**Hand-over after a customer visit**

The customer hires out inspection stations to car plants, mostly while new models start up. It wants a six-axis collaborative robot arm with a gap and flush sensor, on its own stand head, to check doors, bonnets and lamps that fitters now check with feeler gauges. Units change site every few weeks. They get knocked, leaned on and wired up in haste.

- Volume: 1,000 a year. Works cost: at most €12,000, without the control box.
- Payload: 10 kg, centred up to 100 mm beyond the tool face, since the firm also hires the arm out with other tools.
- Reach: tool face at least 1,150 mm from the base axis, pointing down. It repeats within ±0.15 mm and can swing at 2 m/s there.
- Measuring: gaps of 1 to 15 mm and steps of ±1 mm, with at least 40 mm between sensor and paint.
- Mass: at most 42 kg with sensor and stand head, for two fitters to lift.
- Place: the arm's feet fit on 350 × 250 mm of the station's frame, with the mounting face 150 to 200 mm above it.
- Existing mounting plates: four M8 threads and two 8 mm pins, all on a 170 mm circle.
- Existing tools: ISO 9409-1-50-4-M6.
- Existing control box: 48 V, 25 A steady and 30 A peak for the motors, a separate control supply and a 2 Mbit/s serial bus. A typical program may draw 350 W.
- Surroundings: dust and splashes, IP54.
- Safety: works beside people to ISO 10218-1. If power fails at standstill, the sensor sinks no more than 50 mm.
- Repair: any joint can be changed in the firm's workshop with hand tools, without soldering or gluing.
- Lamp: the fitters want a place beside the arm for their inspection lamp, which has a 30 mm magnetic foot. A 200 N shove on that place, or on the sensor, must bend nothing.

Processes and suppliers are open.

The designer's answer:

## What 10 kg asks of each axis

The links are 612 and 572.3 mm long, and the wrist steps on by 115.7 mm. Stretched out, that is 1,300 mm, with 163.9 mm of side offset. With the load's centre 100 mm beyond the tool face, its worst lever is 1,409 mm at the shoulder and 797 mm at the elbow. Link masses are estimates.

| Axis | Holding torque, Nm | Rated / peak, Nm |
|---|---|---|
| 1 base | acceleration only | 280 / 330 |
| 2 shoulder | 138 load + 116 links = 254 | 280 / 330 |
| 3 elbow | 78 + 39 = 117 | 135 / 150 |
| 4 wrist | 22 + 3 = 25 | 39 / 56 |
| 5 wrist | about 19 | 39 / 56 |
| 6 wrist | 10, if the load sits 100 mm off axis | 39 / 56 |

Swinging at 2 m/s, 1,150 mm out, needs 100°/s. Axes 1 and 2 get 120°/s, the others 180°/s. At a ratio of 101 the motors turn at 2,020 and 3,030 rpm.

## Choices that shape the arm

| Choice | Taken | Rejected, and why |
|---|---|---|
| Motor place | one in each joint | Belts from the shoulder: 117 Nm on a 100 mm pulley pulls 2.3 kN, and no joint comes off alone |
| Gear | strain wave | Planetary with 3 arcmin of play: 1.0 mm at 1,150 mm, against ±0.15 |
| Links | aluminium tube | Steel of the same walls: 3.7 kg more and 20 Nm of the shoulder's 26 Nm reserve |
| Brake | sprung pin and star | Friction brake of 2.5 Nm: no sinking, but bulkier and dearer, and 50 mm is allowed |
| Sensor | line laser and camera in our own case | Finished profile scanner: takes too much of €12,000 |
| Housings | castings | Milling: a large one starts as a 10.9 kg block |

Three joint sizes serve six axes, which keeps tooling and the firm's spares few. The forearm steps back 127.8 mm, so it folds beside the upper arm, to 160° from straight.

## Inside a joint

The gear and its crossed roller bearing carry the output. Behind them sit the motor, brake, encoders and drive board. A cable tube fixed to the output shields the leads from the hollow motor shaft.

The elbow motor needs 135 / 101 / 0.7 = 1.9 Nm. Its 23 mm stack at a 58 mm bore gives that at 16 kPa of shear in the air gap, about what a closed motor bears for long. The large motor needs about 22 kPa at its rating, so its heat is open. Carrying only the sensor, the shoulder holds about 130 Nm, or 10 kPa.

Without current, a pin rises between four arms on the motor shaft. The star slips between dry linings, which limits the load on the gear in a catch at speed. The large one slips at 2 × 0.35 × 440 N × 16.25 mm = 5 Nm, or 505 Nm at the joint.

A rubber push-button, sunk 2 mm into each joint's cap, reaches the pin and frees the brake without power. With only the pin's own button, under the cap, a person whom the arm has pinned would be freed by forcing the brake to slip, which takes 505 Nm at base or shoulder. When the shoulder holds 254 Nm, its motor shaft carries 2.5 Nm, and the star meets the pin's round head at a slant with 2.5 Nm / (32 mm × 0.83) = 94 N. With the pin's guides, that makes about 2.3 × 94 N × 0.15 = 32 N of friction, which a finger can overcome.

## Seams that open with a hex key

Each seam has a spigot drawn home by 8 or 12 radial countersunk screws under a rubber band. Two dowels carry the torque: at the large seam, when the brake slips, 505 Nm / (2 × 59.5 mm) = 4.2 kN each. An O-ring squeezed 23% seals the end face, and foam lies under each cap.

The upper arm tube is 108 × 3 mm and the forearm tube 85 × 2.5 mm. At 505 Nm the upper one sees 22 MPa where its ends are bored, so stiffness sets its diameter. Their end pieces are bonded in, and a damaged tube is changed with them.

## Pieces and processes

| Pieces | Material | Process and what it asks |
|---|---|---|
| Seven housings | aluminium A356 | gravity die cast over sand cores, then machined: walls of 3.5 to 4.5 mm, 1° of core draft |
| Seven caps | PP | injection moulded: 2 to 3 mm walls, 6° taper; a mould insert shapes the push-button's well, and a plain one the elbow housing's cap |
| Arm tubes | aluminium 6061-T6 | drawn; ends bored 0.3 mm a side for true bonding |
| Flanges, adapter, plugs, rear plates, seam rings | aluminium 6061-T6 | turned |
| Motor shafts | steel C45 | turned, milled, hardened at the gear's end, ground |
| Cable tubes | stainless 304 | sawn, drilled, ground |
| Brake stars, washers | spring steel | laser cut; stars then hardened and tempered to 48 to 50 HRC |
| Brake plates, sensor lid | aluminium 5052-H32 | laser cut |
| Gaskets; seam bands | foam; NBR | die cut; cut from tube |
| Boards | FR4 | placed by machine |
| Sensor case, bracket | aluminium 6061-T6 | milled |
| Stand plate | aluminium 6061-T6 | laser cut, drilled in a jig |
| Stand tubes; end plate | steel S235 | sawn; laser cut |

High-pressure casting loses for the housings: the large side leg widens again behind a 127 mm neck, which a solid steel core could not leave.

Gears, motors, bearings, encoders, solenoids, push-buttons, plugs, laser, camera, stand legs and tube clamps are bought.

## Seeing a step from 48 mm away

The laser points straight down and the camera looks in at 30°. They cross 48 mm below the case. A 1 mm step shifts the line by sin 30° = 0.5 mm across the camera's view.

A 2-megapixel frame is about 16 Mbit, or 8 s on the arm's bus. The sensor therefore has its own 6 mm cable, strapped outside the forearm. This limits how far programs may wind the wrist.

## Leads through the joints

Power and bus leads run from board to board through the cable tubes, with plugs at each board. AWG 12 carries the motor supply to the elbow. A 15 A fuse there protects AWG 16 to the wrists. Base and tool flange hold spare loops, so they can be plugged in before their seams close.

## A stand for leaning on

The shoulder's brake can pass on 505 Nm, so I allow 600 Nm of tipping at the plate. The smallest lever between a leg and the line through the other two is 160 mm, so a leg pulls 3.7 kN, shared by two M8 screws.

The lamp sits on a steel end plate, on clamped 26.9 mm pipe beside the arm. A 200 N shove at the rail's end, 187 mm from its clamp, gives 37 MPa. On the lamp's plate it gives at most 90 MPa at the post's foot.

## Building and repairing it

Each joint is built and tested on the bench. Joints 1 and 2 are screwed together there, where a driver reaches all round. The arm then grows outward from the base, caps and their push-buttons last. The finished sensor goes on with four screws and a dowel.

## Check against the brief

| Target | Verdict |
|---|---|
| 10 kg payload | Holding torques are within ratings on all axes by estimate, the shoulder's by only 9%, so the links must be weighed. Lifting at 254 Nm takes 20 kPa, above a closed motor's 16, so the large motor needs a longer stack or shorter lifts; its heat to be tested |
| 1,150 mm reach | Met: 1,310 mm |
| ±0.15 mm | To be tested |
| 2 m/s | Met for a swing about the base: 2.4 m/s. With full payload, the fastest shoulder and elbow moves exceed peak torque by estimate, and the controller must slow them |
| Gaps and steps | To be tested |
| 40 mm to the paint | Met: 48 mm |
| 42 kg | Met by estimate: 36.5 kg |
| 350 × 250 mm; height | Met for the arm: 310 × 220 mm; 175 mm. The lamp post's foot stands outside, 360 mm to the side of the base axis; the customer must say if the frame reaches there |
| Plates, tools | Met: four 8.5 mm holes, a hole and a slot for 8 mm pins, on 170 mm; four M6 and a 6 mm pin on 50 mm |
| Control box | 48 V and bus suit it, and the control supply has its own core. All axes at peak torque and speed would take 2.4 kW at their outputs alone, above 48 V × 30 A = 1.4 kW, so the box must share it out; 350 W to be tested |
| IP54 | To be tested; the base sits metal to metal on its plate and needs a seal there, which isn't in the model yet |
| ISO 10218-1 | To be tested, with the laser's class. Without power, the push-button in a joint's cap frees its brake at an estimated 32 N, so that a pinned person can be released; turning the freed joint by hand belongs to the test |
| 50 mm sinking | 43 mm at the sensor's far corner if every motor turns 90° before its pin catches; pin delay and slip to be tested |
| Joint change | Met by layout; joints 1 and 2 come off as a pair, and the screws need fresh thread locker |
| Lamp, 200 N | Stresses are low: 90 MPa in the post, which yields at 235, and 200 N × 120 mm gives 11 MPa in the sensor's bracket; a shove on the sensor can make a wrist brake slip; clamp grip to be tested |
| €12,000 | Not costed, and quotes for 1,000 a year must settle it; shared joint sizes, castings, pin brakes and our own sensor serve it |

Weak spots, all still open:
- When a push-button frees a brake, the link drops unless someone holds it, and each button is one more place to keep splashes out. Each cap with a button needs a warning to hold the link first.
- The large star reaches an estimated 1,110 MPa when caught at full speed. If its arms break, the shoulder falls, so the stars are of 51CrV4, tempered to 48 to 50 HRC. That yields at about 1,400 MPa, 26% above the stress, and must be proved by repeated catches before release.
- The tool board's converter may reach 127 °C at full load, which takes a chip rated for 150 °C instead of the common 125 °C. The board's parts list must name it.

design.py (build123d, millimetres) builds the pieces and their assembly, and ends with product, the parts list, where each made piece names the folder of its shop programs. Its other words: bodies: what moves as one, the first standing still; joins: how the copies of a body hold; joints: a tree, each at 0 in the pose drawn; stops: copies that meet at the end of a range; couples: gears, screws, belts and cables; cables: drawn only; order: each copy with the way it comes from, and how far; show: about six seconds of the product at work; stands: false if it is held, hung or bolted down; mounted: what a wall, door or bench holds; yearly: how many are made in a year; spec: the ratings, loads, sizes and flows of such a product; drives: what moves each axis; tools: tool points with their payload. Part 1 of 4:

FILE: design.py
import math
from collections import defaultdict
from functools import cache

from build123d import *


# ---------------------------------------------------------------- links and pose
SHOULDER_HEIGHT, SHOULDER_OUT, UPPER_ARM, ELBOW_STEP = 127.3, 176, 612, 127.8
FOREARM, WRIST_STEP, TOOL_FACE = 572.3, 115.7, 92.2
UPPER_ARM_ANGLE, FOREARM_ANGLE, AXIS_5_ANGLE = 63, -57.5, 36  # above level
TOOL_SWING, SENSOR_TURN, STAND_TURN = 33, 19, -50
ELBOW_FOLD = 160  # each way from straight; the controller allows 360 and the joint has no stop, but beyond this the wrist meets the shoulder
RATIO = 101

# ---------------------------------------------------------------- sizes that all joints share
FIT, PILOT = 0.02, 0.005  # radial play of a spigot in its bore (H7/h7), and of the bored and ground seats of bearings, hubs and optics
SEAM_FIT = 0.04  # radial play of a dowelled spigot between two links (H8/f7)
JOURNAL, TRACK = 0.006, 0.1  # a bearing's journal is m5, and the seal's track lies so far under it that the bearing passes free
DRAW = 0.1  # a seam's threads lie so far beyond its countersinks: each cone head draws the spigot onto its shoulder with 0.6 to 1 kN
DOWEL_GRIP, DOWEL_PLAY = 0.02, 0.02  # a dowel's seat is reamed under size, and the hole that it locates over size
BOND, TUBE_GRIP = 0.03, 0.015  # radial gap of a bonded seat, and grip of a cable tube in its flange
LEAD = 0.5  # lead-in chamfer
SEAM_GAP, RING_W, BAND_T, BAND_STRETCH = 0.5, 2.4, 2.5, 0.02
GASKET_T, GASKET_GAP, GASKET_SEAT = 3, 0.8, 2.2  # the foam is squeezed 30% in a rebate of the cap
CORD, GROOVE_W, GROOVE_DEPTH, GROOVE_LAND = 1.5, 2, 1.15, 1.2  # every O-ring is squeezed 23%
CAP_TAPER, CROWN_TILT, LIP_OUT, LIP_H = 6, 6, 1.8, 3
PANEL_W, PANEL_H, PANEL_OUT, PANEL_DRAFT = 17, 22, 0.5, 3  # the raised field on the tall side of a wrist's cap
NOTCH_R, NOTCH_DEPTH, NOTCH_FLOOR, NOTCH_DRAFT, NYLON_T = 3.7, 6.5, 2, 2, 0.5
BOSS_R, BOSS_THREAD, CAST_R, CORE_DRAFT, SHOULDER_W, LUG_WALL = 4, 7.5, 1.5, 1, 4.5, 3
PIN_D, PIN_PLAY, PIN_SEAT, SHORT_PIN, STACK_PIN, KEY_DEPTH = 3, 0.1, 6, 8, 26, 1.2  # the pins that clock stator, plates and board
CUT_PIN_PLAY = 0.2  # of those pins in the laser-cut brake plate
PLATE_SPIGOT, GUARD_GAP, GUARD_T, BRAKE_PLATE_T, SHIM_T, END_PLAY, PAD_T = 2.5, 1, 1.5, 2.5, 1, 0.05, 7
STAR_T, STAR_ARMS, STAR_HUB, ARM_ROOT, ARM_TIP, ARM_FILLET = 1.5, 4, 4.5, 6, 2, 5
WASHER_T, LINING_T, CLUTCH_W, SPRING_BITE, BRAKE_SHIM_T, SLOT_W, SLOT_DEPTH = 1.5, 0.5, 4, 0.2, 0.5, 3, 1.1
LOW_SPACER, MID_SPACER, SPACER_AF, BOARD_T = 5, 6, 5, 1.6
SOLENOID_R, SOLENOID_H, SOLENOID_NOSE, SOLENOID_ANGLE = 6.5, 18, 10, 240
STEM_R, PIN_HEAD_R, PIN_HEAD_H, PIN_STROKE, PIN_GAP = 2, 4.5, 3, 2.5, 0.5  # the gap is between the star and the freed pin
RELEASE_R, RELEASE_WELL, RELEASE_WALL, RELEASE_SINK, RELEASE_FLOOR, RELEASE_GAP = 6.5, 8, 2, 5, 2, 1  # the cap's push-button over the brake's own
CLIP_LAND, FLAT_DEPTH, GEAR_BOLTS, OLDHAM_W, OLDHAM_T, OLDHAM_KEY, CAM_FLOAT = 2.2, 0.8, 16, 6, 2.5, 4, 0.15
CLIP_ROOM = 5.5  # round the shaft in the wave generator's recess, for the lugs of a DIN 471 circlip while it is held open
EYE_H, EYE_GAP, DISC_SINK, READER_H, READER_GAP, MAGNET_H, MAGNET_HUB = 1, 0.7, 0.5, 1, 0.5, 6, 4
DOG_SCREW_L, DOG_D, DOG_L, DOG_AT, DOG_ANGLE = 5, 2, 0.75, 3.8, 165
BUS_D, BRAKE_LEAD_D, LEAD_PITCH, RELIEF_CUP = 2.5, 1, 3.2, 4
EARTH_THREAD, TERMINAL_T, TERMINAL_L, BARREL_Z = 6, 0.8, 12, 1.9
# Board sockets with their plugs: length, width, height, the places of the pins, and their hole
SOCKETS = {"XT30": (10.2, 5.2, 15, (-2.5, 2.5), 1.8), "XT60": (15.5, 8.1, 20, (-3.6, 3.6), 4.5),
           "MR30": (13.6, 5.2, 15, (3.5, 0, -3.5), 1.8), "MR60": (21, 8.1, 20, (6.4, 0, -6.4), 4.5),
           "PH4": (9.9, 4.5, 8, (), 0), "PH2": (5.9, 4.5, 8, (), 0)}
PITCH = {3: 0.5, 4: 0.7, 5: 0.8, 6: 1.0, 8: 1.25}
CLEARANCE = {3: 3.4, 4: 4.5, 5: 5.5, 6: 6.6, 8: 9.0}
HEAD = {3: 5.5, 4: 7, 5: 8.5, 6: 10, 8: 13}
KEY = {3: (2.5, 2, 1.5), 4: (3, 2.5), 5: (4, 3), 6: (5, 4), 8: (6, 5)}  # cap screws; countersunk and button heads; set screws


def tan(degrees):
    return math.tan(math.radians(degrees))


def polar(r, degrees):
    return r * math.cos(math.radians(degrees)), r * math.sin(math.radians(degrees))


def spread(count, first=0):
    return [first + 360 * k / count for k in range(count)]


class Joint:
    """One size of joint module. Its origin is where the side leg (+X) meets the joint's axis; the cap lies toward +Z."""

    def __init__(j, **sizes):
        vars(j).update(sizes)
        j.nose_end = j.shoulder + j.nose
        j.seat = j.nose_end - j.flange_t  # where the next output flange stops in the side leg
        j.seam_at = j.shoulder + RING_W + 0.15 + 1.12 * j.seam_screw
        j.neck = j.spigot_r - SHOULDER_W
        j.flange_top = -j.end - SEAM_GAP
        j.flange_foot = j.flange_top - j.flange_t
        j.ring_face = j.gear_face - j.ring_w
        j.bulkhead = j.gear_face + j.race_w + j.brim
        j.front_bearing = j.bulkhead + j.seal_w + 1
        j.stack_foot = j.front_bearing + j.bearing_w + 2
        j.stack_top = j.stack_foot + j.stack
        j.floor = j.stack_foot - j.winding - 1
        j.pot_r = j.stator_r + j.wall
        j.pot_top = j.stack_top + j.winding + 1 + PLATE_SPIGOT
        j.rear_bearing = j.stack_top + j.rotor_room
        j.plate_top = j.rear_bearing + j.bearing_w + 2.5
        j.brake = j.plate_top - 0.5
        j.star = j.brake + WASHER_T + LINING_T
        j.spring_foot = j.star + STAR_T + LINING_T + WASHER_T
        j.brake_plate = j.plate_top + LOW_SPACER
        j.board = j.brake_plate + BRAKE_PLATE_T + MID_SPACER
        j.board_top = j.board + BOARD_T
        j.board_r = j.column_r + 4
        j.brake_clip = j.spring_foot + j.spring_fitted + BRAKE_SHIM_T
        j.seal_floor = j.ring_face - j.tip_seal_w
        j.shaft_foot, j.shaft_top = j.seal_floor + 0.6, j.board - EYE_H - EYE_GAP + DISC_SINK
        j.cam_foot, j.cam_top = j.ring_face + CLIP_LAND + j.clip_t + 0.2, j.gear_face + 2 + 2 * OLDHAM_T
        j.end_r, j.tip_r = j.shaft_r - 1, j.shaft_r - 2
        j.journal_r, j.track_r = j.shaft_r + JOURNAL, j.shaft_r - TRACK
        j.magnet_face = j.board_top + READER_H + READER_GAP
        j.tube_foot, j.tube_top = j.flange_foot - j.tube_boss + 1, j.magnet_face + MAGNET_H + 0.5
        j.solenoid = polar(j.star_r + PIN_GAP + STEM_R, SOLENOID_ANGLE)
        j.motor_reader, j.output_reader = (0, 3 - j.disc_r), (-j.bore_r - 4, 0)
        j.lead_r = max(j.notch + 0.5, j.gap_r + 5) + j.motor_lead_d / 2  # inside the notch, and on the flat of the end turns
        j.harness_x = j.pot_r + 3
        j.sockets = {"motor": j.motor_plug, "power tube": j.tube_plug, "power leg": j.leg_plug, "bus tube": "PH4", "bus leg": "PH4", "brake": "PH2"}
        j.outer_bolts = spread(12, j.outer_first)
        j.inner_bolts = spread(GEAR_BOLTS)
        j.seam_angles = spread(j.seam_count, 180 / j.seam_count)

    def spacer(j, angle):
        """Length of the spacer that carries the cap at that column."""
        return round(j.crown + polar(j.column_r, angle)[0] * tan(CROWN_TILT) - NOTCH_DEPTH - NOTCH_FLOOR - j.board_top)

    def cap_seat(j, angle):
        return j.board_top + j.spacer(angle) + NOTCH_FLOOR

    def rim_plane(j, lift=0.0):
        return Plane((0, 0, j.rim + lift), x_dir=(1, 0, tan(j.slope)), z_dir=(-tan(j.slope), 0, 1))

    def plug(j, name):
        """Place and turn of a socket on the drive board."""
        share, angle = PLUGS[name]
        return (*polar(share * j.board_r, angle), angle + 90)

    def on_board(j, name):
        x, y, turn = j.plug(name)
        return Pos(x, y, j.board_top) * Rot(0, 0, turn)


PLUGS = {"motor": (0.68, 80), "bus leg": (0.74, 32), "power leg": (0.74, -34), "power tube": (0.56, -74), "bus tube": (0.82, -93),
         "brake": (0.74, 205)}

LARGE = Joint(
    name="Large", r=75, wall=4.5, end=85.5, leg_r=74, blend=8, shoulder=77.5, nose=12.5, nose_r=72, spigot_r=68,
    rim=53.5, slope=18, crown=85, cap_edge=14, cap_wall=3, column_r=64, columns=spread(6, 30),
    flange_t=13, seam_screw=4, seam_length=12, seam_count=12, dowel_d=6, dowel_l=14, dowel_r=59.5, dowel_angle=82.5,
    gear=32, gear_r=71, gear_face=-76, race_r=60, race_w=24.5, brim=3.5, ring_r=55, ring_w=14, pitch_r=40.5, gear_grams=2940, hub_grams=44,
    gear_screw=5, outer_bolt_r=66, outer_first=15, outer_length=35, inner_bolt_r=50, inner_length=25,
    shaft_r=15, bearing="6906", bearing_r=23.5, bearing_w=9, seal_r=22.5, seal_w=5, clip_t=1.5, clip_depth=0.7,
    tip_seal_r=17, tip_seal_w=4, bore_r=11, tube_r=10, tube_bore=9, tube_boss=6,  # an XT60 plug passes
    stator_r=50, gap_r=30, stack=32, winding=7, slots=12, poles=10, rotor_room=3, stator_grams=1250, rotor_grams=370,
    star_r=32, spring_t=0.7, spring_free=1.5, spring_fitted=1.0, disc_r=26, pad=20, notch=40, notch_w=22, stack_pins=(180, 300),
    motor_plug="MR60", tube_plug="XT60", leg_plug="XT60", power_d=3, motor_lead_d=3,  # AWG 12
    peak=330, rated=280, speed=120, amps=25)
MEDIUM = Joint(
    name="Medium", r=58.5, wall=4, end=59, leg_r=56.5, blend=8, shoulder=62, nose=10, nose_r=55, spigot_r=52,
    rim=41, slope=19, crown=67, cap_edge=11, cap_wall=2.5, column_r=49, columns=spread(4, 45),
    flange_t=12.5, seam_screw=3, seam_length=8, seam_count=12, dowel_d=5, dowel_l=12, dowel_r=44.5, dowel_angle=82.5,
    gear=25, gear_r=55, gear_face=-54.5, race_r=46, race_w=21, brim=3, ring_r=42.5, ring_w=10, pitch_r=31.5, gear_grams=1310, hub_grams=33,
    gear_screw=4, outer_bolt_r=51, outer_first=0, outer_length=30, inner_bolt_r=38.5, inner_length=20,
    shaft_r=12.5, bearing="6805", bearing_r=18.5, bearing_w=7, seal_r=17.5, seal_w=4, clip_t=1.2, clip_depth=0.5,
    tip_seal_r=14.5, tip_seal_w=4, bore_r=9, tube_r=8, tube_bore=7, tube_boss=6,
    stator_r=42.5, gap_r=29, stack=23, winding=4.5, slots=18, poles=20, rotor_room=2, stator_grams=470, rotor_grams=260,
    star_r=26, spring_t=0.55, spring_free=1.3, spring_fitted=0.8, disc_r=21, pad=16, notch=31, notch_w=18, stack_pins=(165, 285),
    motor_plug="MR60", tube_plug="XT30", leg_plug="XT60", power_d=2, motor_lead_d=2.4,  # AWG 16 and 14
    peak=150, rated=135, speed=180, amps=17)
SMALL = Joint(
    name="Small", r=45, wall=3.5, end=55.7, leg_r=44, blend=9, shoulder=49.5, nose=10, nose_r=42.5, spigot_r=39.5,
    rim=31, slope=20, crown=56, cap_edge=9, cap_wall=2, column_r=36, columns=spread(3, 60),
    flange_t=10, seam_screw=3, seam_length=8, seam_count=8, dowel_d=3, dowel_l=10, dowel_r=33, dowel_angle=78,
    gear=17, gear_r=40, gear_face=-52, race_r=32.5, race_w=17, brim=3, ring_r=30, ring_w=6.5, pitch_r=21.5, gear_grams=570, hub_grams=24,
    gear_screw=3, outer_bolt_r=37, outer_first=15, outer_length=25, inner_bolt_r=27, inner_length=16,
    shaft_r=10, bearing="6804", bearing_r=16, bearing_w=7, seal_r=15, seal_w=4, clip_t=1.2, clip_depth=0.5,
    tip_seal_r=11, tip_seal_w=3, bore_r=7, tube_r=6.5, tube_bore=6, tube_boss=3,  # an XT30 plug passes
    stator_r=30, gap_r=17, stack=16, winding=5, slots=12, poles=10, rotor_room=3, stator_grams=250, rotor_grams=55,
    star_r=22, spring_t=0.35, spring_free=0.9, spring_fitted=0.5, disc_r=16, pad=12, notch=25, notch_w=15, stack_pins=(120, 210),
    motor_plug="MR30", tube_plug="XT30", leg_plug="XT30", power_d=2, motor_lead_d=1.6,  # AWG 16 and 20
    peak=56, rated=39, speed=180, amps=7)

# ---------------------------------------------------------------- base, tubes, elbow and tool flange
BASE_R, BASE_FOOT, BASE_PAD, BASE_STEP, BASE_BOLT_R, BASE_HOLE = 95, 14, 9, 46, 85, 8.5
BASE_TOP = SHOULDER_HEIGHT + LARGE.flange_top
BASE_DOWEL_D, BASE_DOWEL_DEPTH, BASE_WASHER_T, BASE_WALL_R = 8, 8, 1.6, 65.5
BASE_SLOT_L = 9  # one dowel stands in a hole and places the base, the other in a slot and only clocks it
LEDGE_R, LEDGE_T, EARTH_R, EARTH_ANGLE = 54.5, 11, 60, 135
BASE_SOCKET_Z, BASE_SOCKET_FLAT, BASE_SOCKET_L = 18.5, 74, 10
BASE_SOCKET_D, BASE_SOCKET_PITCH, BASE_PLUG_L, BASE_PLUG_UP, BASE_LOOP_R = 16, 1.5, 16, 1.5, 42
BASE_SOCKET_END, LEDGE_FOOT = BASE_SOCKET_L - BASE_SOCKET_FLAT, BASE_TOP - LARGE.flange_t - LEDGE_T
ELBOW_NOSE_END = ELBOW_STEP + MEDIUM.flange_top
ELBOW_SPACER = {45: 12, 135: 31, 225: 31, 315: 12}
UPPER_R, UPPER_WALL, FORE_R, FORE_WALL = 54, 3, 42.5, 2.5
COLLAR_GAP, COLLAR_T, FLANGE_T, HUB_L, HUB_WALL, SPIGOT_WALL, TUBE_SCREW_AT = 0.2, 3, 4.5, 25, 3.5, 11.5, 12
TUBE_SKIM, TUBE_BOND = 0.3, 0.05  # what is bored out of a drawn tube for a true seat, and the glue line in it
ARM_BOLT_R, ARM_BOLTS, ADAPTER_R = 63.5, 12, 55
ARM_THREAD, ARM_PIN = 8.5, polar(60, 7.5)
UPPER_FROM, UPPER_TO = LARGE.nose_end + COLLAR_GAP + FLANGE_T + COLLAR_T, UPPER_ARM - MEDIUM.nose_end - COLLAR_GAP - COLLAR_T
FORE_FROM, FORE_TO = MEDIUM.nose_end + COLLAR_GAP + FLANGE_T + COLLAR_T, FOREARM - SMALL.nose_end - COLLAR_GAP - COLLAR_T
TOOL_SPIGOT_R, TOOL_SPIGOT_H, TOOL_RECESS_R, TOOL_RECESS_H, TOOL_BOLT_R, TOOL_THREAD, TOOL_PIN_D = 31.5, 6.5, 15.75, 6.2, 25, 8, 6  # ISO 9409-1-50-4-M6
TOOL_ROOM_R, TOOL_FLOOR, TOOL_BOARD_R, TOOL_BOARD_HOLE_R, TOOL_BOARD_THREAD = 30.5, -79.5, 27, 22, 5.5
TOOL_PLUGS, FLAT_PLUG_H = {"harness": (-9, 12, 90), "socket": (0, -15, 0)}, 7
TOOL_PLUG, TOOL_PLUG_GRIP, TOOL_LOOP_R, TOOL_LOOP_Z = (15.7, 9.9, 4.4), 7, 25.5, -69  # side entry: the socket, and what its plug stands out
TOOL_BOARD_Z = TOOL_FLOOR + NYLON_T
TOOL_PLUG_TOP = TOOL_BOARD_Z + BOARD_T + FLAT_PLUG_H
TOOL_SOCKET_Z, TOOL_SOCKET_FLAT, TOOL_SOCKET_ANGLE = -73.5, 43.5, 270

# ---------------------------------------------------------------- sensor, in the frame of axis 6
BRACKET_T, BRACKET_BACK, BRACKET_HALF, BRACKET_CORNER, BRACKET_RECESS, BRACKET_SINK = 12, -45, 47, 17, 2, 4.4
BRACKET_TOP = -TOOL_FACE + BRACKET_RECESS
CASE_TOP = BRACKET_TOP - BRACKET_T
CASE_FROM, CASE_TO, CASE_HALF, CASE_DEEP, CASE_SHALLOW, CASE_TOE = 26, 126, 27, 114, 48, 6
CASE_SLANT = CASE_FROM + CASE_TOE + CASE_DEEP - CASE_SHALLOW  # where the 45 degree face ends
CASE_WALL, CASE_ROOF, OPTIC_WALL, CASE_FLOOR, LID_T, LID_THREAD, POCKET_R = 9, 12, 12, 8, 2, 5.5, 6.5
LASER_X, LASER_D, LASER_L, CAMERA_UP, CAMERA_D, CAMERA_L, WINDOW_T = 110, 12, 26.5, 32, 16, 22.5, 2
CAMERA_ANGLE, CAMERA_SINK = 30, 3  # its view meets the laser's fan 48 below the case
CELL_WALL, CELL_L, CELL_PITCH, OPTIC_COLLAR, OPTIC_FLAT, OPTIC_SCREW_AT, OPTIC_SCREW_L = 2, 2.5, 0.75, 2.3, 0.6, 7, 8
CELL_THREAD = CELL_L + 1.5 * CELL_PITCH
CASE_PINS, CASE_PIN_D = [(40, 0), (114, 0)], 4
CASE_BOLTS, CASE_THREAD = [(x, y) for x in (50, 100) for y in (-12, 12)], 9.2
LID_SCREWS = [(29.5, -5), (76, -5), (122.5, -5), (122.5, -43), (92, -45), (46, -91.5), (31, -106), (29.5, -52)]  # below the case's top
SENSOR_SOCKET = (84, -31)
SENSOR_BOARD, SENSOR_BOARD_AT, SENSOR_BOARD_HOLE, SENSOR_BOARD_THREAD = (34, 42), (55, -34), 17, 5
SENSOR_PLUGS = {"supply": (7.5, 8), "camera": (7.5, -8), "laser": (-11, 9)}
SENSOR_CABLE_D = 6
WIDE_STRAP, NARROW_STRAP, STRAP_T = (96, 20, 58, 9), (320, 9, -44, 0), 1.5  # place along the forearm, width, the cable's angle round it and its lift off it

# ---------------------------------------------------------------- stand, in its own frame on the robot's mounting face
STAND_FROM, STAND_TO, STAND_HALF, STAND_T = -110, 200, 110, 15
LEG_H = 160
LEG_W, LEG_SLOT, LEG_THREAD = 40, 8, 22
LEGS = [(-70, -90), (-70, 90), (142, 18)]
PLATE_SCREWS, WIDE_WASHER_R, WIDE_WASHER_T = [(162, -82), (162, 82)], 12, 2
MOUNT = LEG_H + STAND_T
RAIL_R, RAIL_WALL, RAIL_Y, RAIL_Z, RAIL_FROM, RAIL_TO = 13.45, 2.3, -269, 219, 65, 386  # 3/4 inch pipe
CLAMP_R, POST_X, POST_LEAN, CROSS_X, CROSS_UP, STUB_FROM, STUB_TO = 18, 165, 13, 342, 4, -250, -167
END_PLATE, END_PLATE_T = 38, 5
FOOT_W, FOOT_T, FOOT_HOLES = 80, 8, 60

UP = (Align.CENTER, Align.CENTER, Align.MIN)
DOWN = (Align.CENTER, Align.CENTER, Align.MAX)


# ================================================================ drawing aids
def outline(points):
    """A turned section from corners (r, z). A third number breaks the corner: a chamfer, or a radius if negative. Gives (r, z, radius of the arc that ends there)."""
    out = []
    for k, (r, z, *broken) in enumerate(points):
        if not broken:
            out.append((r, z, 0))
            continue
        here = Vector(r, z)
        back, on = ((Vector(*points[i % len(points)][:2]) - here).normalized() for i in (k - 1, k + 1))
        size = abs(broken[0])
        a, b = here + back * size, here + on * size
        out += [(a.X, a.Y, 0), (b.X, b.Y, 0 if broken[0] > 0 else math.copysign(size, back.cross(on).Z))]
    return out


def section(points):
    """That section as a sketch in the XZ plane."""
    corners = outline(points)
    with BuildSketch(Plane.XZ) as sketch:
        with BuildLine():
            for a, b in zip(corners[-1:] + corners, corners):
                RadiusArc(a[:2], b[:2], b[2]) if b[2] else Line(a[:2], b[:2])
        make_face()
    return sketch.sketch


def turned(points):
    with BuildPart() as piece:
        revolve(section(points), Axis.Z)
    return piece.part


def ring_section(inner, outer, foot, top):
    return [(inner, foot), (outer, foot), (outer, top), (inner, top)]


def drilled_depth(d, thread):
    return thread + 2 * PITCH[d]


@cache
def tapped(d, thread):
    """A blind thread that runs down from z = 0, with its tap drill and point."""
    core, deep = (d - PITCH[d]) / 2, drilled_depth(d, thread)
    return turned([(0, 0.3), (0, -deep - core * tan(20)), (core, -deep), (core, -thread), (d / 2, -thread), (d / 2, 0.3)])


@cache
def countersunk(d, deep):
    """A clearance hole that runs down from z = 0, for an ISO 10642 head."""
    hole, head = CLEARANCE[d] / 2, 1.12 * d
    return turned([(0, 0.3), (0, -deep), (hole, -deep), (hole, hole - head), (head + 0.3, 0.3)])


@cache
def pin_hole(d, deep):
    """A blind reamed hole that runs down from z = 0, with what its drill leaves."""
    core = d / 2 - 0.1
    return turned([(0, 0.3), (0, -deep - 0.5 - core * tan(20)), (core, -deep - 0.5), (core, -deep), (d / 2, -deep), (d / 2, 0.3)])


def radial(r, z, angles):
    """Places round the Z axis whose own Z points outward."""
    return [Rot(0, 0, a) * Pos(r, 0, z) * Rot(0, 90, 0) for a in angles]


def circle_of(r, z, angles):
    return [Rot(0, 0, a) * Pos(r, 0, z) for a in angles]


LEG = Rot(0, 90, 0)  # the side leg's own frame: Z runs out along the leg
FLIP = Rot(180, 0, 0)


# ================================================================ seams
# A spigot is drawn onto the shoulder in a nose by radial screws. Two dowels, not opposite each other, clock it and carry the torque,
# and an O-ring in its end face seals it. Each nose has its own frame, in which Z runs out of its mouth.
def nose_at(j, top):
    """The frame of a nose that points up and ends at top."""
    return Pos(0, 0, top - j.nose_end)


def nose_screws(j, nose):
    return [nose * place for place in radial(j.nose_r, j.seam_at, j.seam_angles)]


def spigot_screws(j, end):
    return radial(j.spigot_r, end + j.seam_at - j.seat + DRAW, j.seam_angles)


def seam_dowels(j, z):
    return circle_of(j.dowel_r, z, (-j.dowel_angle, j.dowel_angle))


def seam_thread(j):
    """Depth of the radial threads in a spigot."""
    return j.seam_length - (j.nose_r - j.spigot_r) + 1


def spigot_cord(j):
    return 2 * j.spigot_r - 7


def face_groove(bore, foot):
    """The groove for an O-ring of that bore."""
    inner = (bore + CORD - GROOVE_W) / 2
    return ring_section(inner, inner + GROOVE_W, foot, foot + GROOVE_DEPTH)


def nose_holes(j, nose):
    """The countersinks in a nose, turned radially so that a straight driver reaches them, and the dowel holes in its shoulder"""
    return ([place * countersunk(j.seam_screw, 5) for place in nose_screws(j, nose)]
            + [nose * place * pin_hole(j.dowel_d + DOWEL_PLAY, j.dowel_l / 2 + 0.5) for place in seam_dowels(j, j.seat)])


def spigot_holes(j, end):
    """The groove, dowel seats and threads of a spigot that points down and ends at that height"""
    return ([turned(face_groove(spigot_cord(j), end))]
            + [place * FLIP * pin_hole(j.dowel_d - DOWEL_GRIP, j.dowel_l / 2) for place in seam_dowels(j, end)]
            + [place * tapped(j.seam_screw, seam_thread(j)) for place in spigot_screws(j, end)])


# ================================================================ housings
@cache
def tee(j, end, shoulder, rim_lift=0.0):
    """The outside of a T-shaped housing: barrel and side leg, blended, under the sloping rim."""
    with BuildPart() as skin:
        Cylinder(j.r, 4 * j.r, rotation=(0, 0, 180))
        with Locations(LEG):
            Cylinder(j.leg_r, 2 * j.r, align=UP)
        fillet([e for e in skin.edges() if e.geom_type not in (GeomType.LINE, GeomType.CIRCLE)], j.blend)
        split(bisect_by=Plane.XY.offset(-end), keep=Keep.TOP)
        split(bisect_by=Plane.YZ.offset(shoulder), keep=Keep.BOTTOM)
        split(bisect_by=j.rim_plane(rim_lift), keep=Keep.BOTTOM)
    return skin.part


def nose_section(j, stock=0.0):
    """The nose that takes ring, band and radial screws, about its own axis."""
    edge = (j.nose_r + stock, j.nose_end + stock) if stock else (j.nose_r, j.nose_end, 0.4)
    return [(0, j.shoulder), (j.nose_r + stock, j.shoulder), edge, (0, j.nose_end + stock)]


def socket_section(j):
    """The bore in a nose, with the shoulder that stops a spigot."""
    return [(0, j.seat), (j.spigot_r, j.seat), (j.spigot_r, j.nose_end - LEAD), (j.spigot_r + LEAD, j.nose_end), (0, j.nose_end)]


def boss_sketch(j, angles, z, inner):
    """Webs that run from radius inner out into the wall, one at each column."""
    with BuildSketch(Plane.XY.offset(z)) as webs:
        for a in angles:
            with Locations(Rot(0, 0, a) * Pos((inner + j.r) / 2, 0)):
                SlotCenterToCenter(j.r - inner, 2 * BOSS_R)
    return webs.sketch


@cache
def neck(j, stock):
    """The cored way through a nose: it narrows behind the shoulder, between the lugs for the dowels."""
    foot, (x, y) = j.seat - j.dowel_l, polar(j.dowel_r, j.dowel_angle)
    with BuildPart() as way:
        with BuildSketch(Plane.XY.offset(foot)):
            Circle(j.neck)
            with Locations((x, y + 5), (x, -y - 5)):
                SlotCenterToCenter(10, j.dowel_d + 2 * LUG_WALL, rotation=90, mode=Mode.SUBTRACT)
        extrude(amount=j.dowel_l + stock)
        for start, end in ((0, foot), (j.seat + stock, j.nose_end + 10)):
            with Locations((0, 0, start)):
                Cylinder(j.spigot_r - 2, end - start, align=UP, rotation=(0, 0, 90))
    return way.part


def webs(j, top, lean):
    """A drafted web between pot and wall, at each column and each stack pin."""
    with BuildPart() as ribs:
        with BuildSketch(Plane.XY.offset(j.floor)):
            with Locations(circle_of(j.stator_r - 2, 0, (*j.columns, *j.stack_pins))):
                Rectangle(j.r - j.stator_r + 2, 2 * (BOSS_R + lean), align=(Align.MIN, Align.CENTER))
        extrude(amount=top - j.floor, taper=CORE_DRAFT)
        add(Rot(0, 0, 180) * turned(ring_section(j.stator_r, j.r - j.wall, j.floor, top)), mode=Mode.INTERSECT)
    return ribs.part


@cache
def housing_room(j, stock=0.0):
    """The cored room behind the bulkhead: round the stator's pot, over it and through the side leg."""
    top, hub_top, pot_top = j.rim + j.r, j.front_bearing + j.bearing_w + stock, j.pot_top + stock
    lean, hub_lean = ((z - j.floor) * tan(CORE_DRAFT) for z in (j.pot_top, hub_top - stock))
    with BuildPart() as room:
        add(LEG * neck(j, stock))
        with Locations((0, 0, j.floor)):
            Cylinder(j.r - 1, j.r, align=DOWN, rotation=(0, 0, 180), mode=Mode.SUBTRACT)
        add(Rot(0, 0, 180) * turned([(0, j.floor), (j.r - j.wall, j.floor, -CAST_R), (j.r - j.wall, top), (0, top)]))
        hub_and_pot = [(0, j.floor - 1), (j.pot_r + 3, j.floor - 1), (j.pot_r + 3, j.floor), (j.pot_r + lean, j.floor, -CAST_R), (j.pot_r, pot_top),
                       (j.stator_r - 1, pot_top), (j.stator_r - 1 - lean, j.floor, -CAST_R), (j.bearing_r + 3 + hub_lean, j.floor, -CAST_R),
                       (j.bearing_r + 3, hub_top), (0, hub_top)]
        revolve(section(hub_and_pot), Axis.Z, mode=Mode.SUBTRACT)
        add(webs(j, pot_top, lean), mode=Mode.SUBTRACT)
    return room.part


def ring_face(inner, outer):
    with BuildSketch() as face:
        Circle(outer)
        Circle(inner, mode=Mode.SUBTRACT)
    return face.sketch


def bore_section(j):
    """The machined bores on the joint's axis: gear, seal, front bearing and stator."""
    gear, stop, stator, hub_top = j.gear_r + FIT, j.bearing_r - 2.5, j.stator_r, j.front_bearing + j.bearing_w
    return [(0, -j.end), (gear + LEAD, -j.end), (gear, -j.end + LEAD), (gear, j.bulkhead), (j.seal_r, j.bulkhead, LEAD), (j.seal_r, j.bulkhead + j.seal_w),
            (stop, j.bulkhead + j.seal_w), (stop, j.front_bearing), (j.bearing_r + PILOT, j.front_bearing), (j.bearing_r + PILOT, hub_top - LEAD),
            (j.bearing_r + LEAD, hub_top),
            (j.bearing_r + LEAD, j.stack_foot), (stator, j.stack_foot), (stator, j.pot_top - 0.3), (stator + 0.3, j.pot_top), (0, j.pot_top)]


def stator_key(j):
    """The inner end of the pin that stands through the pot's wall into the stator's keyway."""
    return radial(j.stator_r - KEY_DEPTH, j.stack_foot + j.stack / 2, [0])[0]


@cache
def housing(j):
    with BuildPart() as piece:
        add(tee(j, j.end, j.shoulder))
        add(LEG * turned(nose_section(j)))
        add(housing_room(j), mode=Mode.SUBTRACT)
        revolve(section(bore_section(j)), Axis.Z, mode=Mode.SUBTRACT)
        add(LEG * turned(socket_section(j)), mode=Mode.SUBTRACT)
        with Locations(circle_of(j.outer_bolt_r, j.bulkhead, j.outer_bolts)):
            Cylinder(j.gear_screw / 2, j.floor - j.bulkhead, align=UP, mode=Mode.SUBTRACT)
        with Locations(circle_of(j.column_r, j.pot_top, j.columns)):
            add(tapped(3, BOSS_THREAD), mode=Mode.SUBTRACT)
        with Locations(circle_of(j.column_r, j.pot_top, j.stack_pins)):
            add(pin_hole(PIN_D - DOWEL_GRIP, PIN_SEAT), mode=Mode.SUBTRACT)
        with Locations(stator_key(j)):
            Cylinder((PIN_D - DOWEL_GRIP) / 2, SHORT_PIN, align=UP, mode=Mode.SUBTRACT)
        add(nose_holes(j, LEG), mode=Mode.SUBTRACT)
    return piece.part


ELBOW_NOSE = Pos(0, 0, MEDIUM.nose_end - ELBOW_NOSE_END) * FLIP  # the elbow housing's second nose, on its barrel
ELBOW_END = ELBOW_NOSE_END - MEDIUM.nose


def elbow_boss_top(angle):
    return MEDIUM.cap_seat(angle) - NOTCH_FLOOR - ELBOW_SPACER[angle]


@cache
def elbow_room(stock=0.0):
    j = MEDIUM
    inner, floor = j.r - j.wall, j.nose_end - j.seat + j.dowel_l - ELBOW_NOSE_END
    with BuildPart() as room:
        add(ELBOW_NOSE * neck(j, stock))
        revolve(section([(0, floor), (inner, floor, 3), (inner, j.rim + j.r), (0, j.rim + j.r)]), Axis.Z)
        add(LEG * neck(j, stock))
        for a in j.columns:
            extrude(boss_sketch(j, [a], elbow_boss_top(a) + stock, j.column_r), 12 + stock, dir=(0, 0, -1), mode=Mode.SUBTRACT)
    return room.part


def make_elbow_housing():
    j = MEDIUM
    with BuildPart() as piece:
        add(tee(j, ELBOW_END, j.shoulder))
        for nose in (LEG, ELBOW_NOSE):
            add(nose * turned(nose_section(j)))
        add(elbow_room(), mode=Mode.SUBTRACT)
        for nose in (LEG, ELBOW_NOSE):
            add(nose * turned(socket_section(j)), mode=Mode.SUBTRACT)
            add(nose_holes(j, nose), mode=Mode.SUBTRACT)
        with Locations([Pos(*polar(j.column_r, a), elbow_boss_top(a)) for a in j.columns]):
            add(tapped(3, BOSS_THREAD), mode=Mode.SUBTRACT)
    return piece.part


# ================================================================ caps, gaskets, rings and bands
@cache
def dome(j, inset=0.0):
    """The cap's tapered body under its tilted crown, running on below the rim."""
    foot, height = j.rim - j.r / 2 - 5, j.crown + j.r
    radius = j.r - inset + (j.rim - foot) * tan(CAP_TAPER)
    with BuildPart() as body:
        with Locations((j.r * tan(j.slope) * tan(CAP_TAPER), 0, foot)):
            Cone(radius, radius - height * tan(CAP_TAPER), height, align=UP)
        split(bisect_by=Plane((0, 0, j.crown - inset), z_dir=(-tan(CROWN_TILT), 0, 1)), keep=Keep.BOTTOM)
        fillet(body.faces().sort_by(Axis.Z)[-1].edges(), j.cap_edge - inset)
    return body.part


def rim_sketch(j, lift, outer, inner=None):
    """What a circle about the joint's axis becomes on the sloping rim."""
    stretch = math.hypot(1, tan(j.slope))
    with BuildSketch(j.rim_plane(lift)) as rim:
        Ellipse(outer * stretch, outer)
        if inner:
            Ellipse(inner * stretch, inner, mode=Mode.SUBTRACT)
    return rim.sketch


@cache
def notch(j, angle, more=0.0):
    """The drafted pocket round one cap screw, open toward the edge; with more, the boss round it."""
    with BuildPart() as pocket:
        with BuildSketch(Plane.XY.offset(j.cap_seat(angle) - (NOTCH_FLOOR if more else 0))):
            with Locations(Rot(0, 0, angle) * Pos(j.column_r + 10, 0)):
                SlotCenterToCenter(20, 2 * (NOTCH_R + more))
        extrude(amount=15, taper=-NOTCH_DRAFT)
    return pocket.part


def release_floor(j):
    """Height of the floor in the cap on which the push-button over the brake sits."""
    return j.crown + j.solenoid[0] * tan(CROWN_TILT) - RELEASE_SINK


def release_well(j, more=0.0):
    """The drafted well for a finger on that push-button, with the hole in its floor; with more, the wall and floor round it."""
    floor, r = release_floor(j), RELEASE_WELL + more
    foot, top = floor - RELEASE_FLOOR, floor + 15
    seat = [(0, foot), (r, foot)] if more else [(0, foot - 1), (RELEASE_R, foot - 1), (RELEASE_R, floor), (r, floor)]
    return Pos(*j.solenoid, 0) * turned([*seat, (r + 15 * tan(NOTCH_DRAFT), top), (0, top)])


def cap_panel(j):
    foot = j.rim - j.r * tan(j.slope)
    with BuildPart() as panel:
        with BuildSketch(Plane.YZ):
            with Locations((0, foot)):
                Trapezoid(PANEL_W, PANEL_H, 90 - PANEL_DRAFT, align=(Align.CENTER, Align.MIN))
        extrude(amount=-j.r - LIP_OUT)
        add(dome(j, -PANEL_OUT), mode=Mode.INTERSECT)
    return panel.part


@cache
def cap_outside(j, button=True):
    with BuildPart() as outside:
        extrude(rim_sketch(j, GASKET_GAP, j.r + LIP_OUT), LIP_H, dir=(0, 0, 1))
        fillet(outside.faces().filter_by(GeomType.PLANE).sort_by(Axis.Z)[-1].edges(), 1.2)
        add(dome(j))
        if j is SMALL:
            add(cap_panel(j))
        split(bisect_by=j.rim_plane(GASKET_GAP), keep=Keep.TOP)
        for a in j.columns:
            add(notch(j, a), mode=Mode.SUBTRACT)
            with Locations((*polar(j.column_r, a), j.cap_seat(a))):
                Cylinder(CLEARANCE[3] / 2, NOTCH_FLOOR, align=DOWN, mode=Mode.SUBTRACT)
        if button:
            add(release_well(j), mode=Mode.SUBTRACT)
    return outside.part


@cache
def cap_room(j, button=True):
    with BuildPart() as room:
        add(dome(j, j.cap_wall))
        for a in j.columns:
            add(notch(j, a, 1.6), mode=Mode.SUBTRACT)
        if button:
            add(release_well(j, RELEASE_WALL), mode=Mode.SUBTRACT)
        extrude(rim_sketch(j, GASKET_SEAT, j.r + 0.5), GASKET_SEAT, dir=(0, 0, -1))
    return room.part


@cache
def cap(j, button=True):
    with BuildPart() as piece:
        add(cap_outside(j, button))
        add(cap_room(j, button), mode=Mode.SUBTRACT)
    return piece.part


def gasket_axes(j):
    """Half axes of the gasket's outer and inner edge."""
    stretch = math.hypot(1, tan(j.slope))
    return [(r * stretch, r) for r in (j.r, j.r - 3.5)]


def gasket(j):
    outer, inner = gasket_axes(j)
    with BuildPart() as piece:
        with BuildSketch():
            Ellipse(*outer)
            Ellipse(*inner, mode=Mode.SUBTRACT)
        extrude(amount=GASKET_T)
    return piece.part


def seam_ring_section(j):
    return [(j.nose_r + 0.05, 0), (j.nose_r + 3, 0), (j.nose_r + 3, RING_W, 0.3), (j.nose_r + 0.05, RING_W, 0.3)]


def band_width(j):
    return j.nose - RING_W


def band_bore(j):
    """Radius of a band before it is stretched over its nose."""
    return round((1 - BAND_STRETCH) * j.nose_r - 0.05, 1)


def band(j):
    with BuildPart() as piece:
        extrude(ring_face(band_bore(j), j.nose_r + BAND_T), band_width(j))
    return piece.part


# ================================================================ made pieces inside a joint
def output_flange_section(j):
    r, boss, seat = j.spigot_r - SEAM_FIT, j.flange_foot - j.tube_boss, j.tube_r - TUBE_GRIP
    return [(j.tube_bore, boss, LEAD), (j.tube_r + 3, boss, LEAD), (j.tube_r + 3, j.flange_foot), (r, j.flange_foot, LEAD), (r, j.flange_top, 0.3),
            (j.ring_r + FIT, j.flange_top, LEAD), (j.ring_r + FIT, j.ring_face), (j.tip_seal_r, j.ring_face, LEAD), (j.tip_seal_r, j.seal_floor),
            (seat, j.seal_floor, LEAD), (seat, j.tube_foot), (j.tube_bore, j.tube_foot)]


def counterbore(d):
    """Diameter and depth for a cap screw's head."""
    return HEAD[d] + 1, d + 0.2


def output_flange(j):
    wide, deep = counterbore(j.gear_screw)
    with BuildPart() as piece:
        revolve(section(output_flange_section(j)), Axis.Z)
        with Locations([place * FLIP for place in circle_of(j.inner_bolt_r, j.flange_foot, j.inner_bolts)]):
            CounterBoreHole(CLEARANCE[j.gear_screw] / 2, wide / 2, deep, j.ring_face - j.flange_foot)
        add(spigot_holes(j, j.flange_foot), mode=Mode.SUBTRACT)
    return piece.part


def shaft_section(j):
    """From the tip upward: the inner seal's track, the cam's seat, the outer seal's track, front journal, rotor, rear journal and brake."""
    collar, stop, front, tip, journal = j.shaft_r + 1.5, j.shaft_r + 3, j.front_bearing + j.bearing_w, j.ring_face + 0.2, j.front_bearing - 0.5
    return [(j.bore_r, j.shaft_foot), (j.tip_r, j.shaft_foot, LEAD), (j.tip_r, tip), (j.end_r, tip, 0.3), (j.end_r, j.cam_top), (j.track_r, j.cam_top, 0.4),
            (j.track_r, journal), (j.journal_r, journal), (j.journal_r, front),
            (collar, front), (collar, front + 0.5), (stop, front + 0.5), (stop, j.stack_foot), (collar, j.stack_foot), (collar, j.rear_bearing, 0.3),
            (j.journal_r, j.rear_bearing), (j.journal_r, j.brake, 0.3), (j.end_r, j.brake), (j.end_r, j.shaft_top, 0.3), (j.bore_r, j.shaft_top, 0.3)]


def clip_grooves(j):
    """DIN 471 grooves under the wave generator and over the brake."""
    return [ring_section(j.end_r - j.clip_depth, j.end_r, top - j.clip_t - 0.1, top) for top in (j.cam_foot, j.brake_clip + j.clip_t)]


def motor_shaft(j):
    with BuildPart() as piece:
        revolve(section(shaft_section(j)), Axis.Z)
        for groove in clip_grooves(j):
            revolve(section(groove), Axis.Z, mode=Mode.SUBTRACT)
        with Locations((j.end_r - FLAT_DEPTH, 0, j.cam_top)):  # the flat that drives the wave generator
            Box(5, 2 * j.end_r, j.cam_top - j.shaft_foot, align=(Align.MIN, Align.CENTER, Align.MAX), mode=Mode.SUBTRACT)
        with BuildSketch(Plane.YZ.offset(j.end_r - SLOT_DEPTH)):  # the slot that drives the brake's washers
            with Locations((0, j.shaft_top)):
                SlotCenterToCenter(2 * (j.shaft_top - j.brake), SLOT_W, rotation=90)
        extrude(amount=5, mode=Mode.SUBTRACT)
    return piece.part


def dog_seat(j, z):
    """The head of the screw whose dog point keys the magnet ring to the cable tube."""
    return radial(j.tube_r + DOG_SCREW_L - DOG_L, z + DOG_AT, [0])[0]


def cable_tube(j):
    with BuildPart() as piece:
        extrude(Pos(0, 0, j.tube_foot) * ring_face(j.tube_bore, j.tube_r), j.tube_top - j.tube_foot)
        with Locations(dog_seat(j, j.magnet_face)):
            Cylinder((DOG_D + DOWEL_PLAY) / 2, j.tube_r, align=DOWN, mode=Mode.SUBTRACT)
    return piece.part


def rear_plate_section(j):
    """The rim on top fences the leads off from the brake's star."""
    spigot, hub, seat_top = j.pot_top - PLATE_SPIGOT, j.bearing_r + 3, j.rear_bearing + j.bearing_w + END_PLAY + SHIM_T
    pilot, guard, guard_top = j.stator_r - FIT, j.star_r + GUARD_GAP, j.brake_plate - 0.3
    return [(j.bearing_r + PILOT, j.rear_bearing, LEAD), (hub, j.rear_bearing, 0.3), (hub, spigot), (pilot, spigot, 0.3), (pilot, j.pot_top),
            (j.board_r, j.pot_top, 0.3), (j.board_r, j.plate_top, 0.3),
            (guard + GUARD_T, j.plate_top), (guard + GUARD_T, guard_top, 0.3), (guard, guard_top, 0.3), (guard, j.plate_top),
            (j.bearing_r - 2.5, j.plate_top, 0.3), (j.bearing_r - 2.5, seat_top), (j.bearing_r + PILOT, seat_top)]


def pin_pocket(j):
    """Diameter and floor of the pocket that the brake pin's head sinks into."""
    return 2 * (PIN_HEAD_R + PIN_GAP), j.star - 2 * PIN_GAP - PIN_HEAD_H


def cable_notch(j, z=0.0):
    with BuildSketch(Plane.XY.offset(z)) as way:
        with Locations((j.notch + j.r / 2, 0)):
            RectangleRounded(j.r, j.notch_w, 3.5)
    return way.sketch


def rear_plate(j):
    with BuildPart() as piece:
        revolve(section(rear_plate_section(j)), Axis.Z)
        extrude(cable_notch(j, j.plate_top), j.rear_bearing - j.plate_top, mode=Mode.SUBTRACT)
        with Locations(circle_of(j.column_r, j.plate_top, j.columns)):
            Hole(CLEARANCE[3] / 2)
        with Locations(circle_of(j.column_r, j.plate_top, j.stack_pins)):
            Hole((PIN_D + PIN_PLAY) / 2)
        wide, floor = pin_pocket(j)
        with Locations((*j.solenoid, floor)):
            Cylinder(wide / 2, j.brake_plate - floor, align=UP, mode=Mode.SUBTRACT)
    return piece.part


def star_sketch(j):
    """Light, tapered arms on a thin ring: they spring, and stay under 1200 MPa, if the pin catches one at full speed."""
    hub = j.end_r + STAR_HUB
    with BuildSketch() as star:
        Circle(hub)
        with PolarLocations(0, STAR_ARMS, SOLENOID_ANGLE + 180 / STAR_ARMS):
            Polygon((hub - 2, -ARM_ROOT / 2), (j.star_r, -ARM_TIP / 2), (j.star_r, ARM_TIP / 2), (hub - 2, ARM_ROOT / 2), align=None)
        fillet([v for v in star.vertices() if math.hypot(v.X, v.Y) > j.star_r], 0.5)
        fillet([v for v in star.vertices() if abs(math.hypot(v.X, v.Y) - hub) < 0.01 and abs(v.Y) > 0.01], ARM_FILLET)
        Circle(j.end_r + 0.15, mode=Mode.SUBTRACT)
    return star.sketch


def brake_star(j):
    with BuildPart() as piece:
        extrude(star_sketch(j), STAR_T)
    return piece.part


def brake_washer_sketch(j):
    """Its tab lies in the shaft's slot, so that only the linings slip."""
    with BuildSketch() as washer:
        add(ring_face(j.end_r + 0.1, j.end_r + CLUTCH_W))
        with Locations((j.end_r - SLOT_DEPTH + 0.2, 0)):
            Rectangle(2, SLOT_W - 0.2, align=(Align.MIN, Align.CENTER))
    return washer.sketch


def brake_washer(j):
    with BuildPart() as piece:
        extrude(brake_washer_sketch(j), WASHER_T)
    return piece.part


def deck_sketch(j, centre_r, hole_d, pin_play):
    """The round outline, cable notch, column holes and pin holes that brake plate and board share."""
    with BuildSketch() as deck:
        Circle(j.board_r)
        add(cable_notch(j), mode=Mode.SUBTRACT)
        Circle(centre_r, mode=Mode.SUBTRACT)
        with Locations([polar(j.column_r, a) for a in j.columns]):
            Circle(hole_d / 2, mode=Mode.SUBTRACT)
        with Locations([polar(j.column_r, a) for a in j.stack_pins]):
            Circle((PIN_D + pin_play) / 2, mode=Mode.SUBTRACT)
    return deck.sketch


def brake_plate_sketch(j):
    return deck_sketch(j, j.end_r + 6.5, CLEARANCE[3], CUT_PIN_PLAY)

def brake_plate(j):
    with BuildPart() as piece:
        extrude(brake_plate_sketch(j), BRAKE_PLATE_T)
        with Locations((*j.solenoid, BRAKE_PLATE_T)):
            Hole(SOLENOID_NOSE / 2)  # M10 x 0.75
    return piece.part


def drive_board(j):
    with BuildPart() as piece:
        extrude(deck_sketch(j, j.bore_r, 3.2, PIN_PLAY), BOARD_T)
        with Locations((*j.solenoid, BOARD_T)):
            Hole(SOLENOID_R + 1)
        for name in ("power tube", "power leg", "motor"):
            *_, pins, hole = SOCKETS[j.sockets[name]]
            with Locations([j.on_board(name) * Pos(x, 0, BOARD_T - j.board_top) for x in pins]):
                Hole(hole / 2)
    return piece.part


# ================================================================ bought pieces inside a joint
def raceway(j, r):
    middle = j.gear_face + j.race_w / 2
    return [(r, middle - 2), (r + 2, middle), (r, middle + 2)]


def outer_race(j):
    top = j.gear_face + j.race_w
    with BuildPart() as piece:
        revolve(section([(j.race_r + 0.05, top), *raceway(j, j.race_r + 0.05)[::-1], (j.race_r + 0.05, j.gear_face), (j.gear_r, j.gear_face, 0.3),
                         (j.gear_r, top)]), Axis.Z)
        with Locations(circle_of(j.outer_bolt_r, top, j.outer_bolts)):
            Hole(CLEARANCE[j.gear_screw] / 2)
    return piece.part


def inner_race(j):
    top = j.gear_face + j.race_w - 0.5
    with BuildPart() as piece:
        revolve(section([(j.pitch_r + 1.5, j.gear_face), (j.race_r, j.gear_face), *raceway(j, j.race_r), (j.race_r, top), (j.pitch_r + 1.5, top)]), Axis.Z)
        with Locations(circle_of(j.inner_bolt_r, j.gear_face, j.inner_bolts)):
            Cylinder(j.gear_screw / 2, 2.5 * j.gear_screw, align=UP, mode=Mode.SUBTRACT)
    return piece.part


def brim_cord(j):
    """Bores of the O-rings: on the flexspline's brim, and on the toothed ring."""
    return 2 * j.outer_bolt_r - j.gear_screw - 6


def ring_cord(j):
    return 2 * j.pitch_r + 3


def toothed_ring(j):
    with BuildPart() as piece:
        revolve(section([(j.pitch_r + 0.05, j.ring_face), (j.ring_r, j.ring_face, 0.3), (j.ring_r, j.gear_face), (j.pitch_r + 0.05, j.gear_face)]), Axis.Z)
        revolve(section(face_groove(ring_cord(j), j.ring_face)), Axis.Z, mode=Mode.SUBTRACT)
        with Locations(circle_of(j.inner_bolt_r, j.gear_face, j.inner_bolts)):
            Hole(CLEARANCE[j.gear_screw] / 2)
    return piece.part


def flexspline(j):
    """The hat: a thin toothed tube, a diaphragm, and a brim with an O-ring groove."""
    inner, foot, skin, brim = j.pitch_r - 0.6, j.bulkhead - j.brim, j.bulkhead - 1.2, brim_cord(j) / 2 - 1.25
    with BuildPart() as piece:
        revolve(section([(inner, j.ring_face + 0.5), (j.pitch_r, j.ring_face + 0.5), (j.pitch_r, skin - 0.6), (brim, skin - 0.6), (brim, foot),
                         (j.gear_r, foot), (j.gear_r, j.bulkhead, 0.3), (brim, j.bulkhead), (brim, skin), (inner, skin)]), Axis.Z)
        revolve(section(face_groove(brim_cord(j), j.bulkhead - GROOVE_DEPTH)), Axis.Z, mode=Mode.SUBTRACT)
        with Locations(circle_of(j.outer_bolt_r, j.bulkhead, j.outer_bolts)):
            Hole(CLEARANCE[j.gear_screw] / 2)
    return piece.part


def oldham_keys(j, z, turn, play=0.0):
    """The two keys on one side of the Oldham ring; with play, their slots."""
    with BuildSketch(Plane.XY.offset(z)) as keys:
        add(ring_face(j.end_r + 3 - 10 * play, j.end_r + OLDHAM_W + 10 * play))
        Rectangle(j.r, OLDHAM_KEY + play, rotation=turn, mode=Mode.INTERSECT)
    return keys.sketch


def cam_hub(j):
    """Sits on the shaft's flat and drives the wave generator through the Oldham ring, so that the cam finds the gear's own centre.
    The plays of rear plate, bearings and gear add up to 0.06 at the cam, and the ring floats 0.15."""
    hub, rim, under = j.end_r + 2, j.end_r + OLDHAM_W, j.cam_top - OLDHAM_T
    with BuildPart() as piece:
        revolve(section([(0, j.cam_foot), (hub + 1, j.cam_foot), (hub + 1, j.cam_foot + 1), (hub, j.cam_foot + 1), (hub, under), (rim, under),
                         (rim, j.cam_top), (0, j.cam_top)]), Axis.Z)
        extrude(oldham_keys(j, under, 0, 0.04), OLDHAM_T / 2, mode=Mode.SUBTRACT)
        with BuildSketch(Plane.XY.offset(j.cam_foot)):
            Circle(j.end_r + PILOT)
            with Locations((j.end_r - FLAT_DEPTH + PILOT, 0)):
                Rectangle(5, 2 * j.end_r, align=(Align.MIN, Align.CENTER), mode=Mode.SUBTRACT)
        extrude(amount=j.cam_top - j.cam_foot, mode=Mode.SUBTRACT)
    return piece.part


def oldham_ring(j):
    foot = j.cam_top - 2 * OLDHAM_T
    with BuildPart() as piece:
        revolve(section(ring_section(j.end_r + 2 + CAM_FLOAT, j.end_r + OLDHAM_W, foot, foot + OLDHAM_T)), Axis.Z)
        extrude(oldham_keys(j, foot + OLDHAM_T, 0), OLDHAM_T / 2 - 0.1)
        extrude(oldham_keys(j, foot, 90), 0.1 - OLDHAM_T / 2)
    return piece.part


def wave_generator(j):
    r, cam, bore, boss, top = j.pitch_r - 0.65, 0.78 * j.pitch_r, j.end_r + 2 + CAM_FLOAT, j.end_r + OLDHAM_W, j.cam_top - 2 * OLDHAM_T
    recess = j.end_r + CLIP_ROOM
    with BuildPart() as piece:
        revolve(section([(bore, j.cam_foot + 1), (recess, j.cam_foot + 1), (recess, j.ring_face + 1.5), (cam, j.ring_face + 1.5), (cam, j.ring_face + 0.7),
                         (r, j.ring_face + 0.7), (r, j.gear_face), (boss, j.gear_face), (boss, top), (bore, top)]), Axis.Z)
        extrude(oldham_keys(j, top, 90, 0.04), -OLDHAM_T / 2, mode=Mode.SUBTRACT)
    return piece.part


def o_ring(bore):
    with BuildPart() as piece:
        Torus((bore + CORD) / 2, CORD / 2)
    return piece.part


def circlip(j):
    with BuildPart() as piece:
        with BuildSketch():
            Circle(j.end_r + 2)
            Circle(j.end_r - j.clip_depth, mode=Mode.SUBTRACT)
            Rectangle(j.r, 3, align=(Align.MIN, Align.CENTER), mode=Mode.SUBTRACT)
        extrude(amount=j.clip_t)
    return piece.part


def lip_seal(r, outer, w):
    """For a shaft of radius r; its open side, at z = 0, faces the grease."""
    skin = min(1.2, (outer - r) / 4)
    return turned([(r - 0.15, 0.6), (r + skin, 0.3), (r + 1.5 * skin, w - skin), (outer - skin, w - skin), (outer - skin, 0), (outer + 0.1, 0),
                   (outer + 0.1, w), (r + 0.6, w), (r - 0.15, 1.4)])


def bearing_ring(j, outer):
    split_r = j.shaft_r + 1.9
    with BuildPart() as piece:
        revolve(section([(split_r + 0.2, 0), (j.bearing_r, 0, 0.3), (j.bearing_r, j.bearing_w, 0.3), (split_r + 0.2, j.bearing_w)]
                        if outer else ring_section(j.shaft_r, split_r, 0, j.bearing_w)), Axis.Z)
        with Locations((0, 0, j.bearing_w / 2)):
            Torus(split_r, 0.85 if outer else 0.8, mode=Mode.SUBTRACT if outer else Mode.ADD)
    return piece.part


def stator(j):
    """The laminated stack with its slot openings and keyway, and the potted end turns."""
    inner, outer, r = j.gap_r + 3, j.stator_r - 2.3, j.stator_r - BOND
    with BuildPart() as piece:
        revolve(section([(j.gap_r, 0), (inner, 0), (inner, -j.winding, -2), (outer, -j.winding, -2), (outer, 0), (r, 0), (r, j.stack), (outer, j.stack),
                         (outer, j.stack + j.winding, 0.3), (inner, j.stack + j.winding, -2), (inner, j.stack), (j.gap_r, j.stack)]), Axis.Z)
        with PolarLocations(j.gap_r, j.slots):
            Box(3, 1.6, j.stack, align=UP, mode=Mode.SUBTRACT)
        with Locations((j.stator_r, 0)):
            Box(2 * KEY_DEPTH + 0.6, PIN_D + PIN_PLAY, j.stack, align=UP, mode=Mode.SUBTRACT)
    return piece.part


def rotor(j):
    """A steel yoke with a magnet for each pole."""
    with BuildPart() as piece:
        extrude(ring_face(j.shaft_r + 1.5 + BOND, j.gap_r - 0.6), j.stack)
        with PolarLocations(j.gap_r, j.poles):
            Box(5, 1.2, j.stack, align=UP, mode=Mode.SUBTRACT)
    return piece.part


def bearing_shim(j):
    return turned(ring_section(j.bearing_r - 2.5, j.bearing_r - 0.1, 0, SHIM_T))


def brake_spring(j):
    """A disc spring, with its outer edge drawn into the washer that it presses on."""
    inner, outer = j.end_r + 0.15, j.end_r + CLUTCH_W
    return turned([(inner, j.spring_fitted - j.spring_t), (outer, -SPRING_BITE), (outer, j.spring_t - SPRING_BITE), (inner, j.spring_fitted)])


def brake_lining(j):
    return turned(ring_section(j.end_r + 0.5, j.end_r + CLUTCH_W, 0, LINING_T))


def brake_shim(j):
    return turned(ring_section(j.end_r + 0.05, j.end_r + 3, 0, BRAKE_SHIM_T))


def grommet(j):
    """Lines the upper mouth of a cable tube, which lies at z = 0."""
    bore, grip, collar = j.tube_bore - 1, j.tube_bore + 0.1, j.tube_bore + 1.5
    return turned([(bore, -4), (grip, -4, 0.4), (grip, 0), (collar, 0), (collar, 0.6), (bore, 0.6, -0.5)])


def relief(j):
    """Lines the lower mouth of a cable tube, at z = 0, and grips the three leads further in, so that they can bend as they leave."""
    grip, collar, cup, top = j.tube_bore + 0.1, j.tube_bore + 1.5, j.tube_bore - 0.7, 2 * RELIEF_CUP
    with BuildPart() as piece:
        revolve(section([(0, RELIEF_CUP), (cup, RELIEF_CUP), (cup, -0.6, -0.5), (collar, -0.6), (collar, 0), (grip, 0), (grip, top, 0.4), (0, top)]), Axis.Z)
        for side, d in ((-LEAD_PITCH, j.power_d), (0, j.power_d), (LEAD_PITCH, BUS_D)):
            with Locations((0, side, top)):
                Hole(d / 2)
    return piece.part


def encoder_disc(j):
    """Hangs from z = 0, flush with the shaft's end."""
    bore, hub = j.end_r + BOND, j.end_r + 4.5
    return turned([(bore, -3.5), (hub, -3.5), (hub, -1.5), (j.disc_r, -1.5), (j.disc_r, -DISC_SINK), (j.end_r + 2, -DISC_SINK), (j.end_r + 2, 0), (bore, 0)])


def magnet_ring(j):
    bore, hub, track = j.tube_r + PILOT, j.tube_r + MAGNET_HUB, j.bore_r + 6
    with BuildPart() as piece:
        revolve(section([(bore, 0, 0.3), (track, 0), (track, 1.6), (hub, 1.6), (hub, MAGNET_H, 0.3), (bore, MAGNET_H)]), Axis.Z)
        with Locations(dog_seat(j, 0)):
            Cylinder(1.5, DOG_SCREW_L + 0.5, align=DOWN, mode=Mode.SUBTRACT)
    return piece.part


def dog_screw():
    with BuildPart() as piece:
        revolve(section([(0, -DOG_SCREW_L), (DOG_D / 2, -DOG_SCREW_L, 0.1), (DOG_D / 2, DOG_L - DOG_SCREW_L), (1.5, DOG_L - DOG_SCREW_L, 0.2), (1.5, 0), (0, 0)]), Axis.Z)
        with BuildSketch():
            RegularPolygon(KEY[3][2] / 2, 6, major_radius=False)
        extrude(amount=-1.2, mode=Mode.SUBTRACT)
    return piece.part


ARMATURE_R, ARMATURE_FOOT, ARMATURE_TOP, BUTTON_R, BUTTON_H = 3.5, 5, 11, 3.5, 2
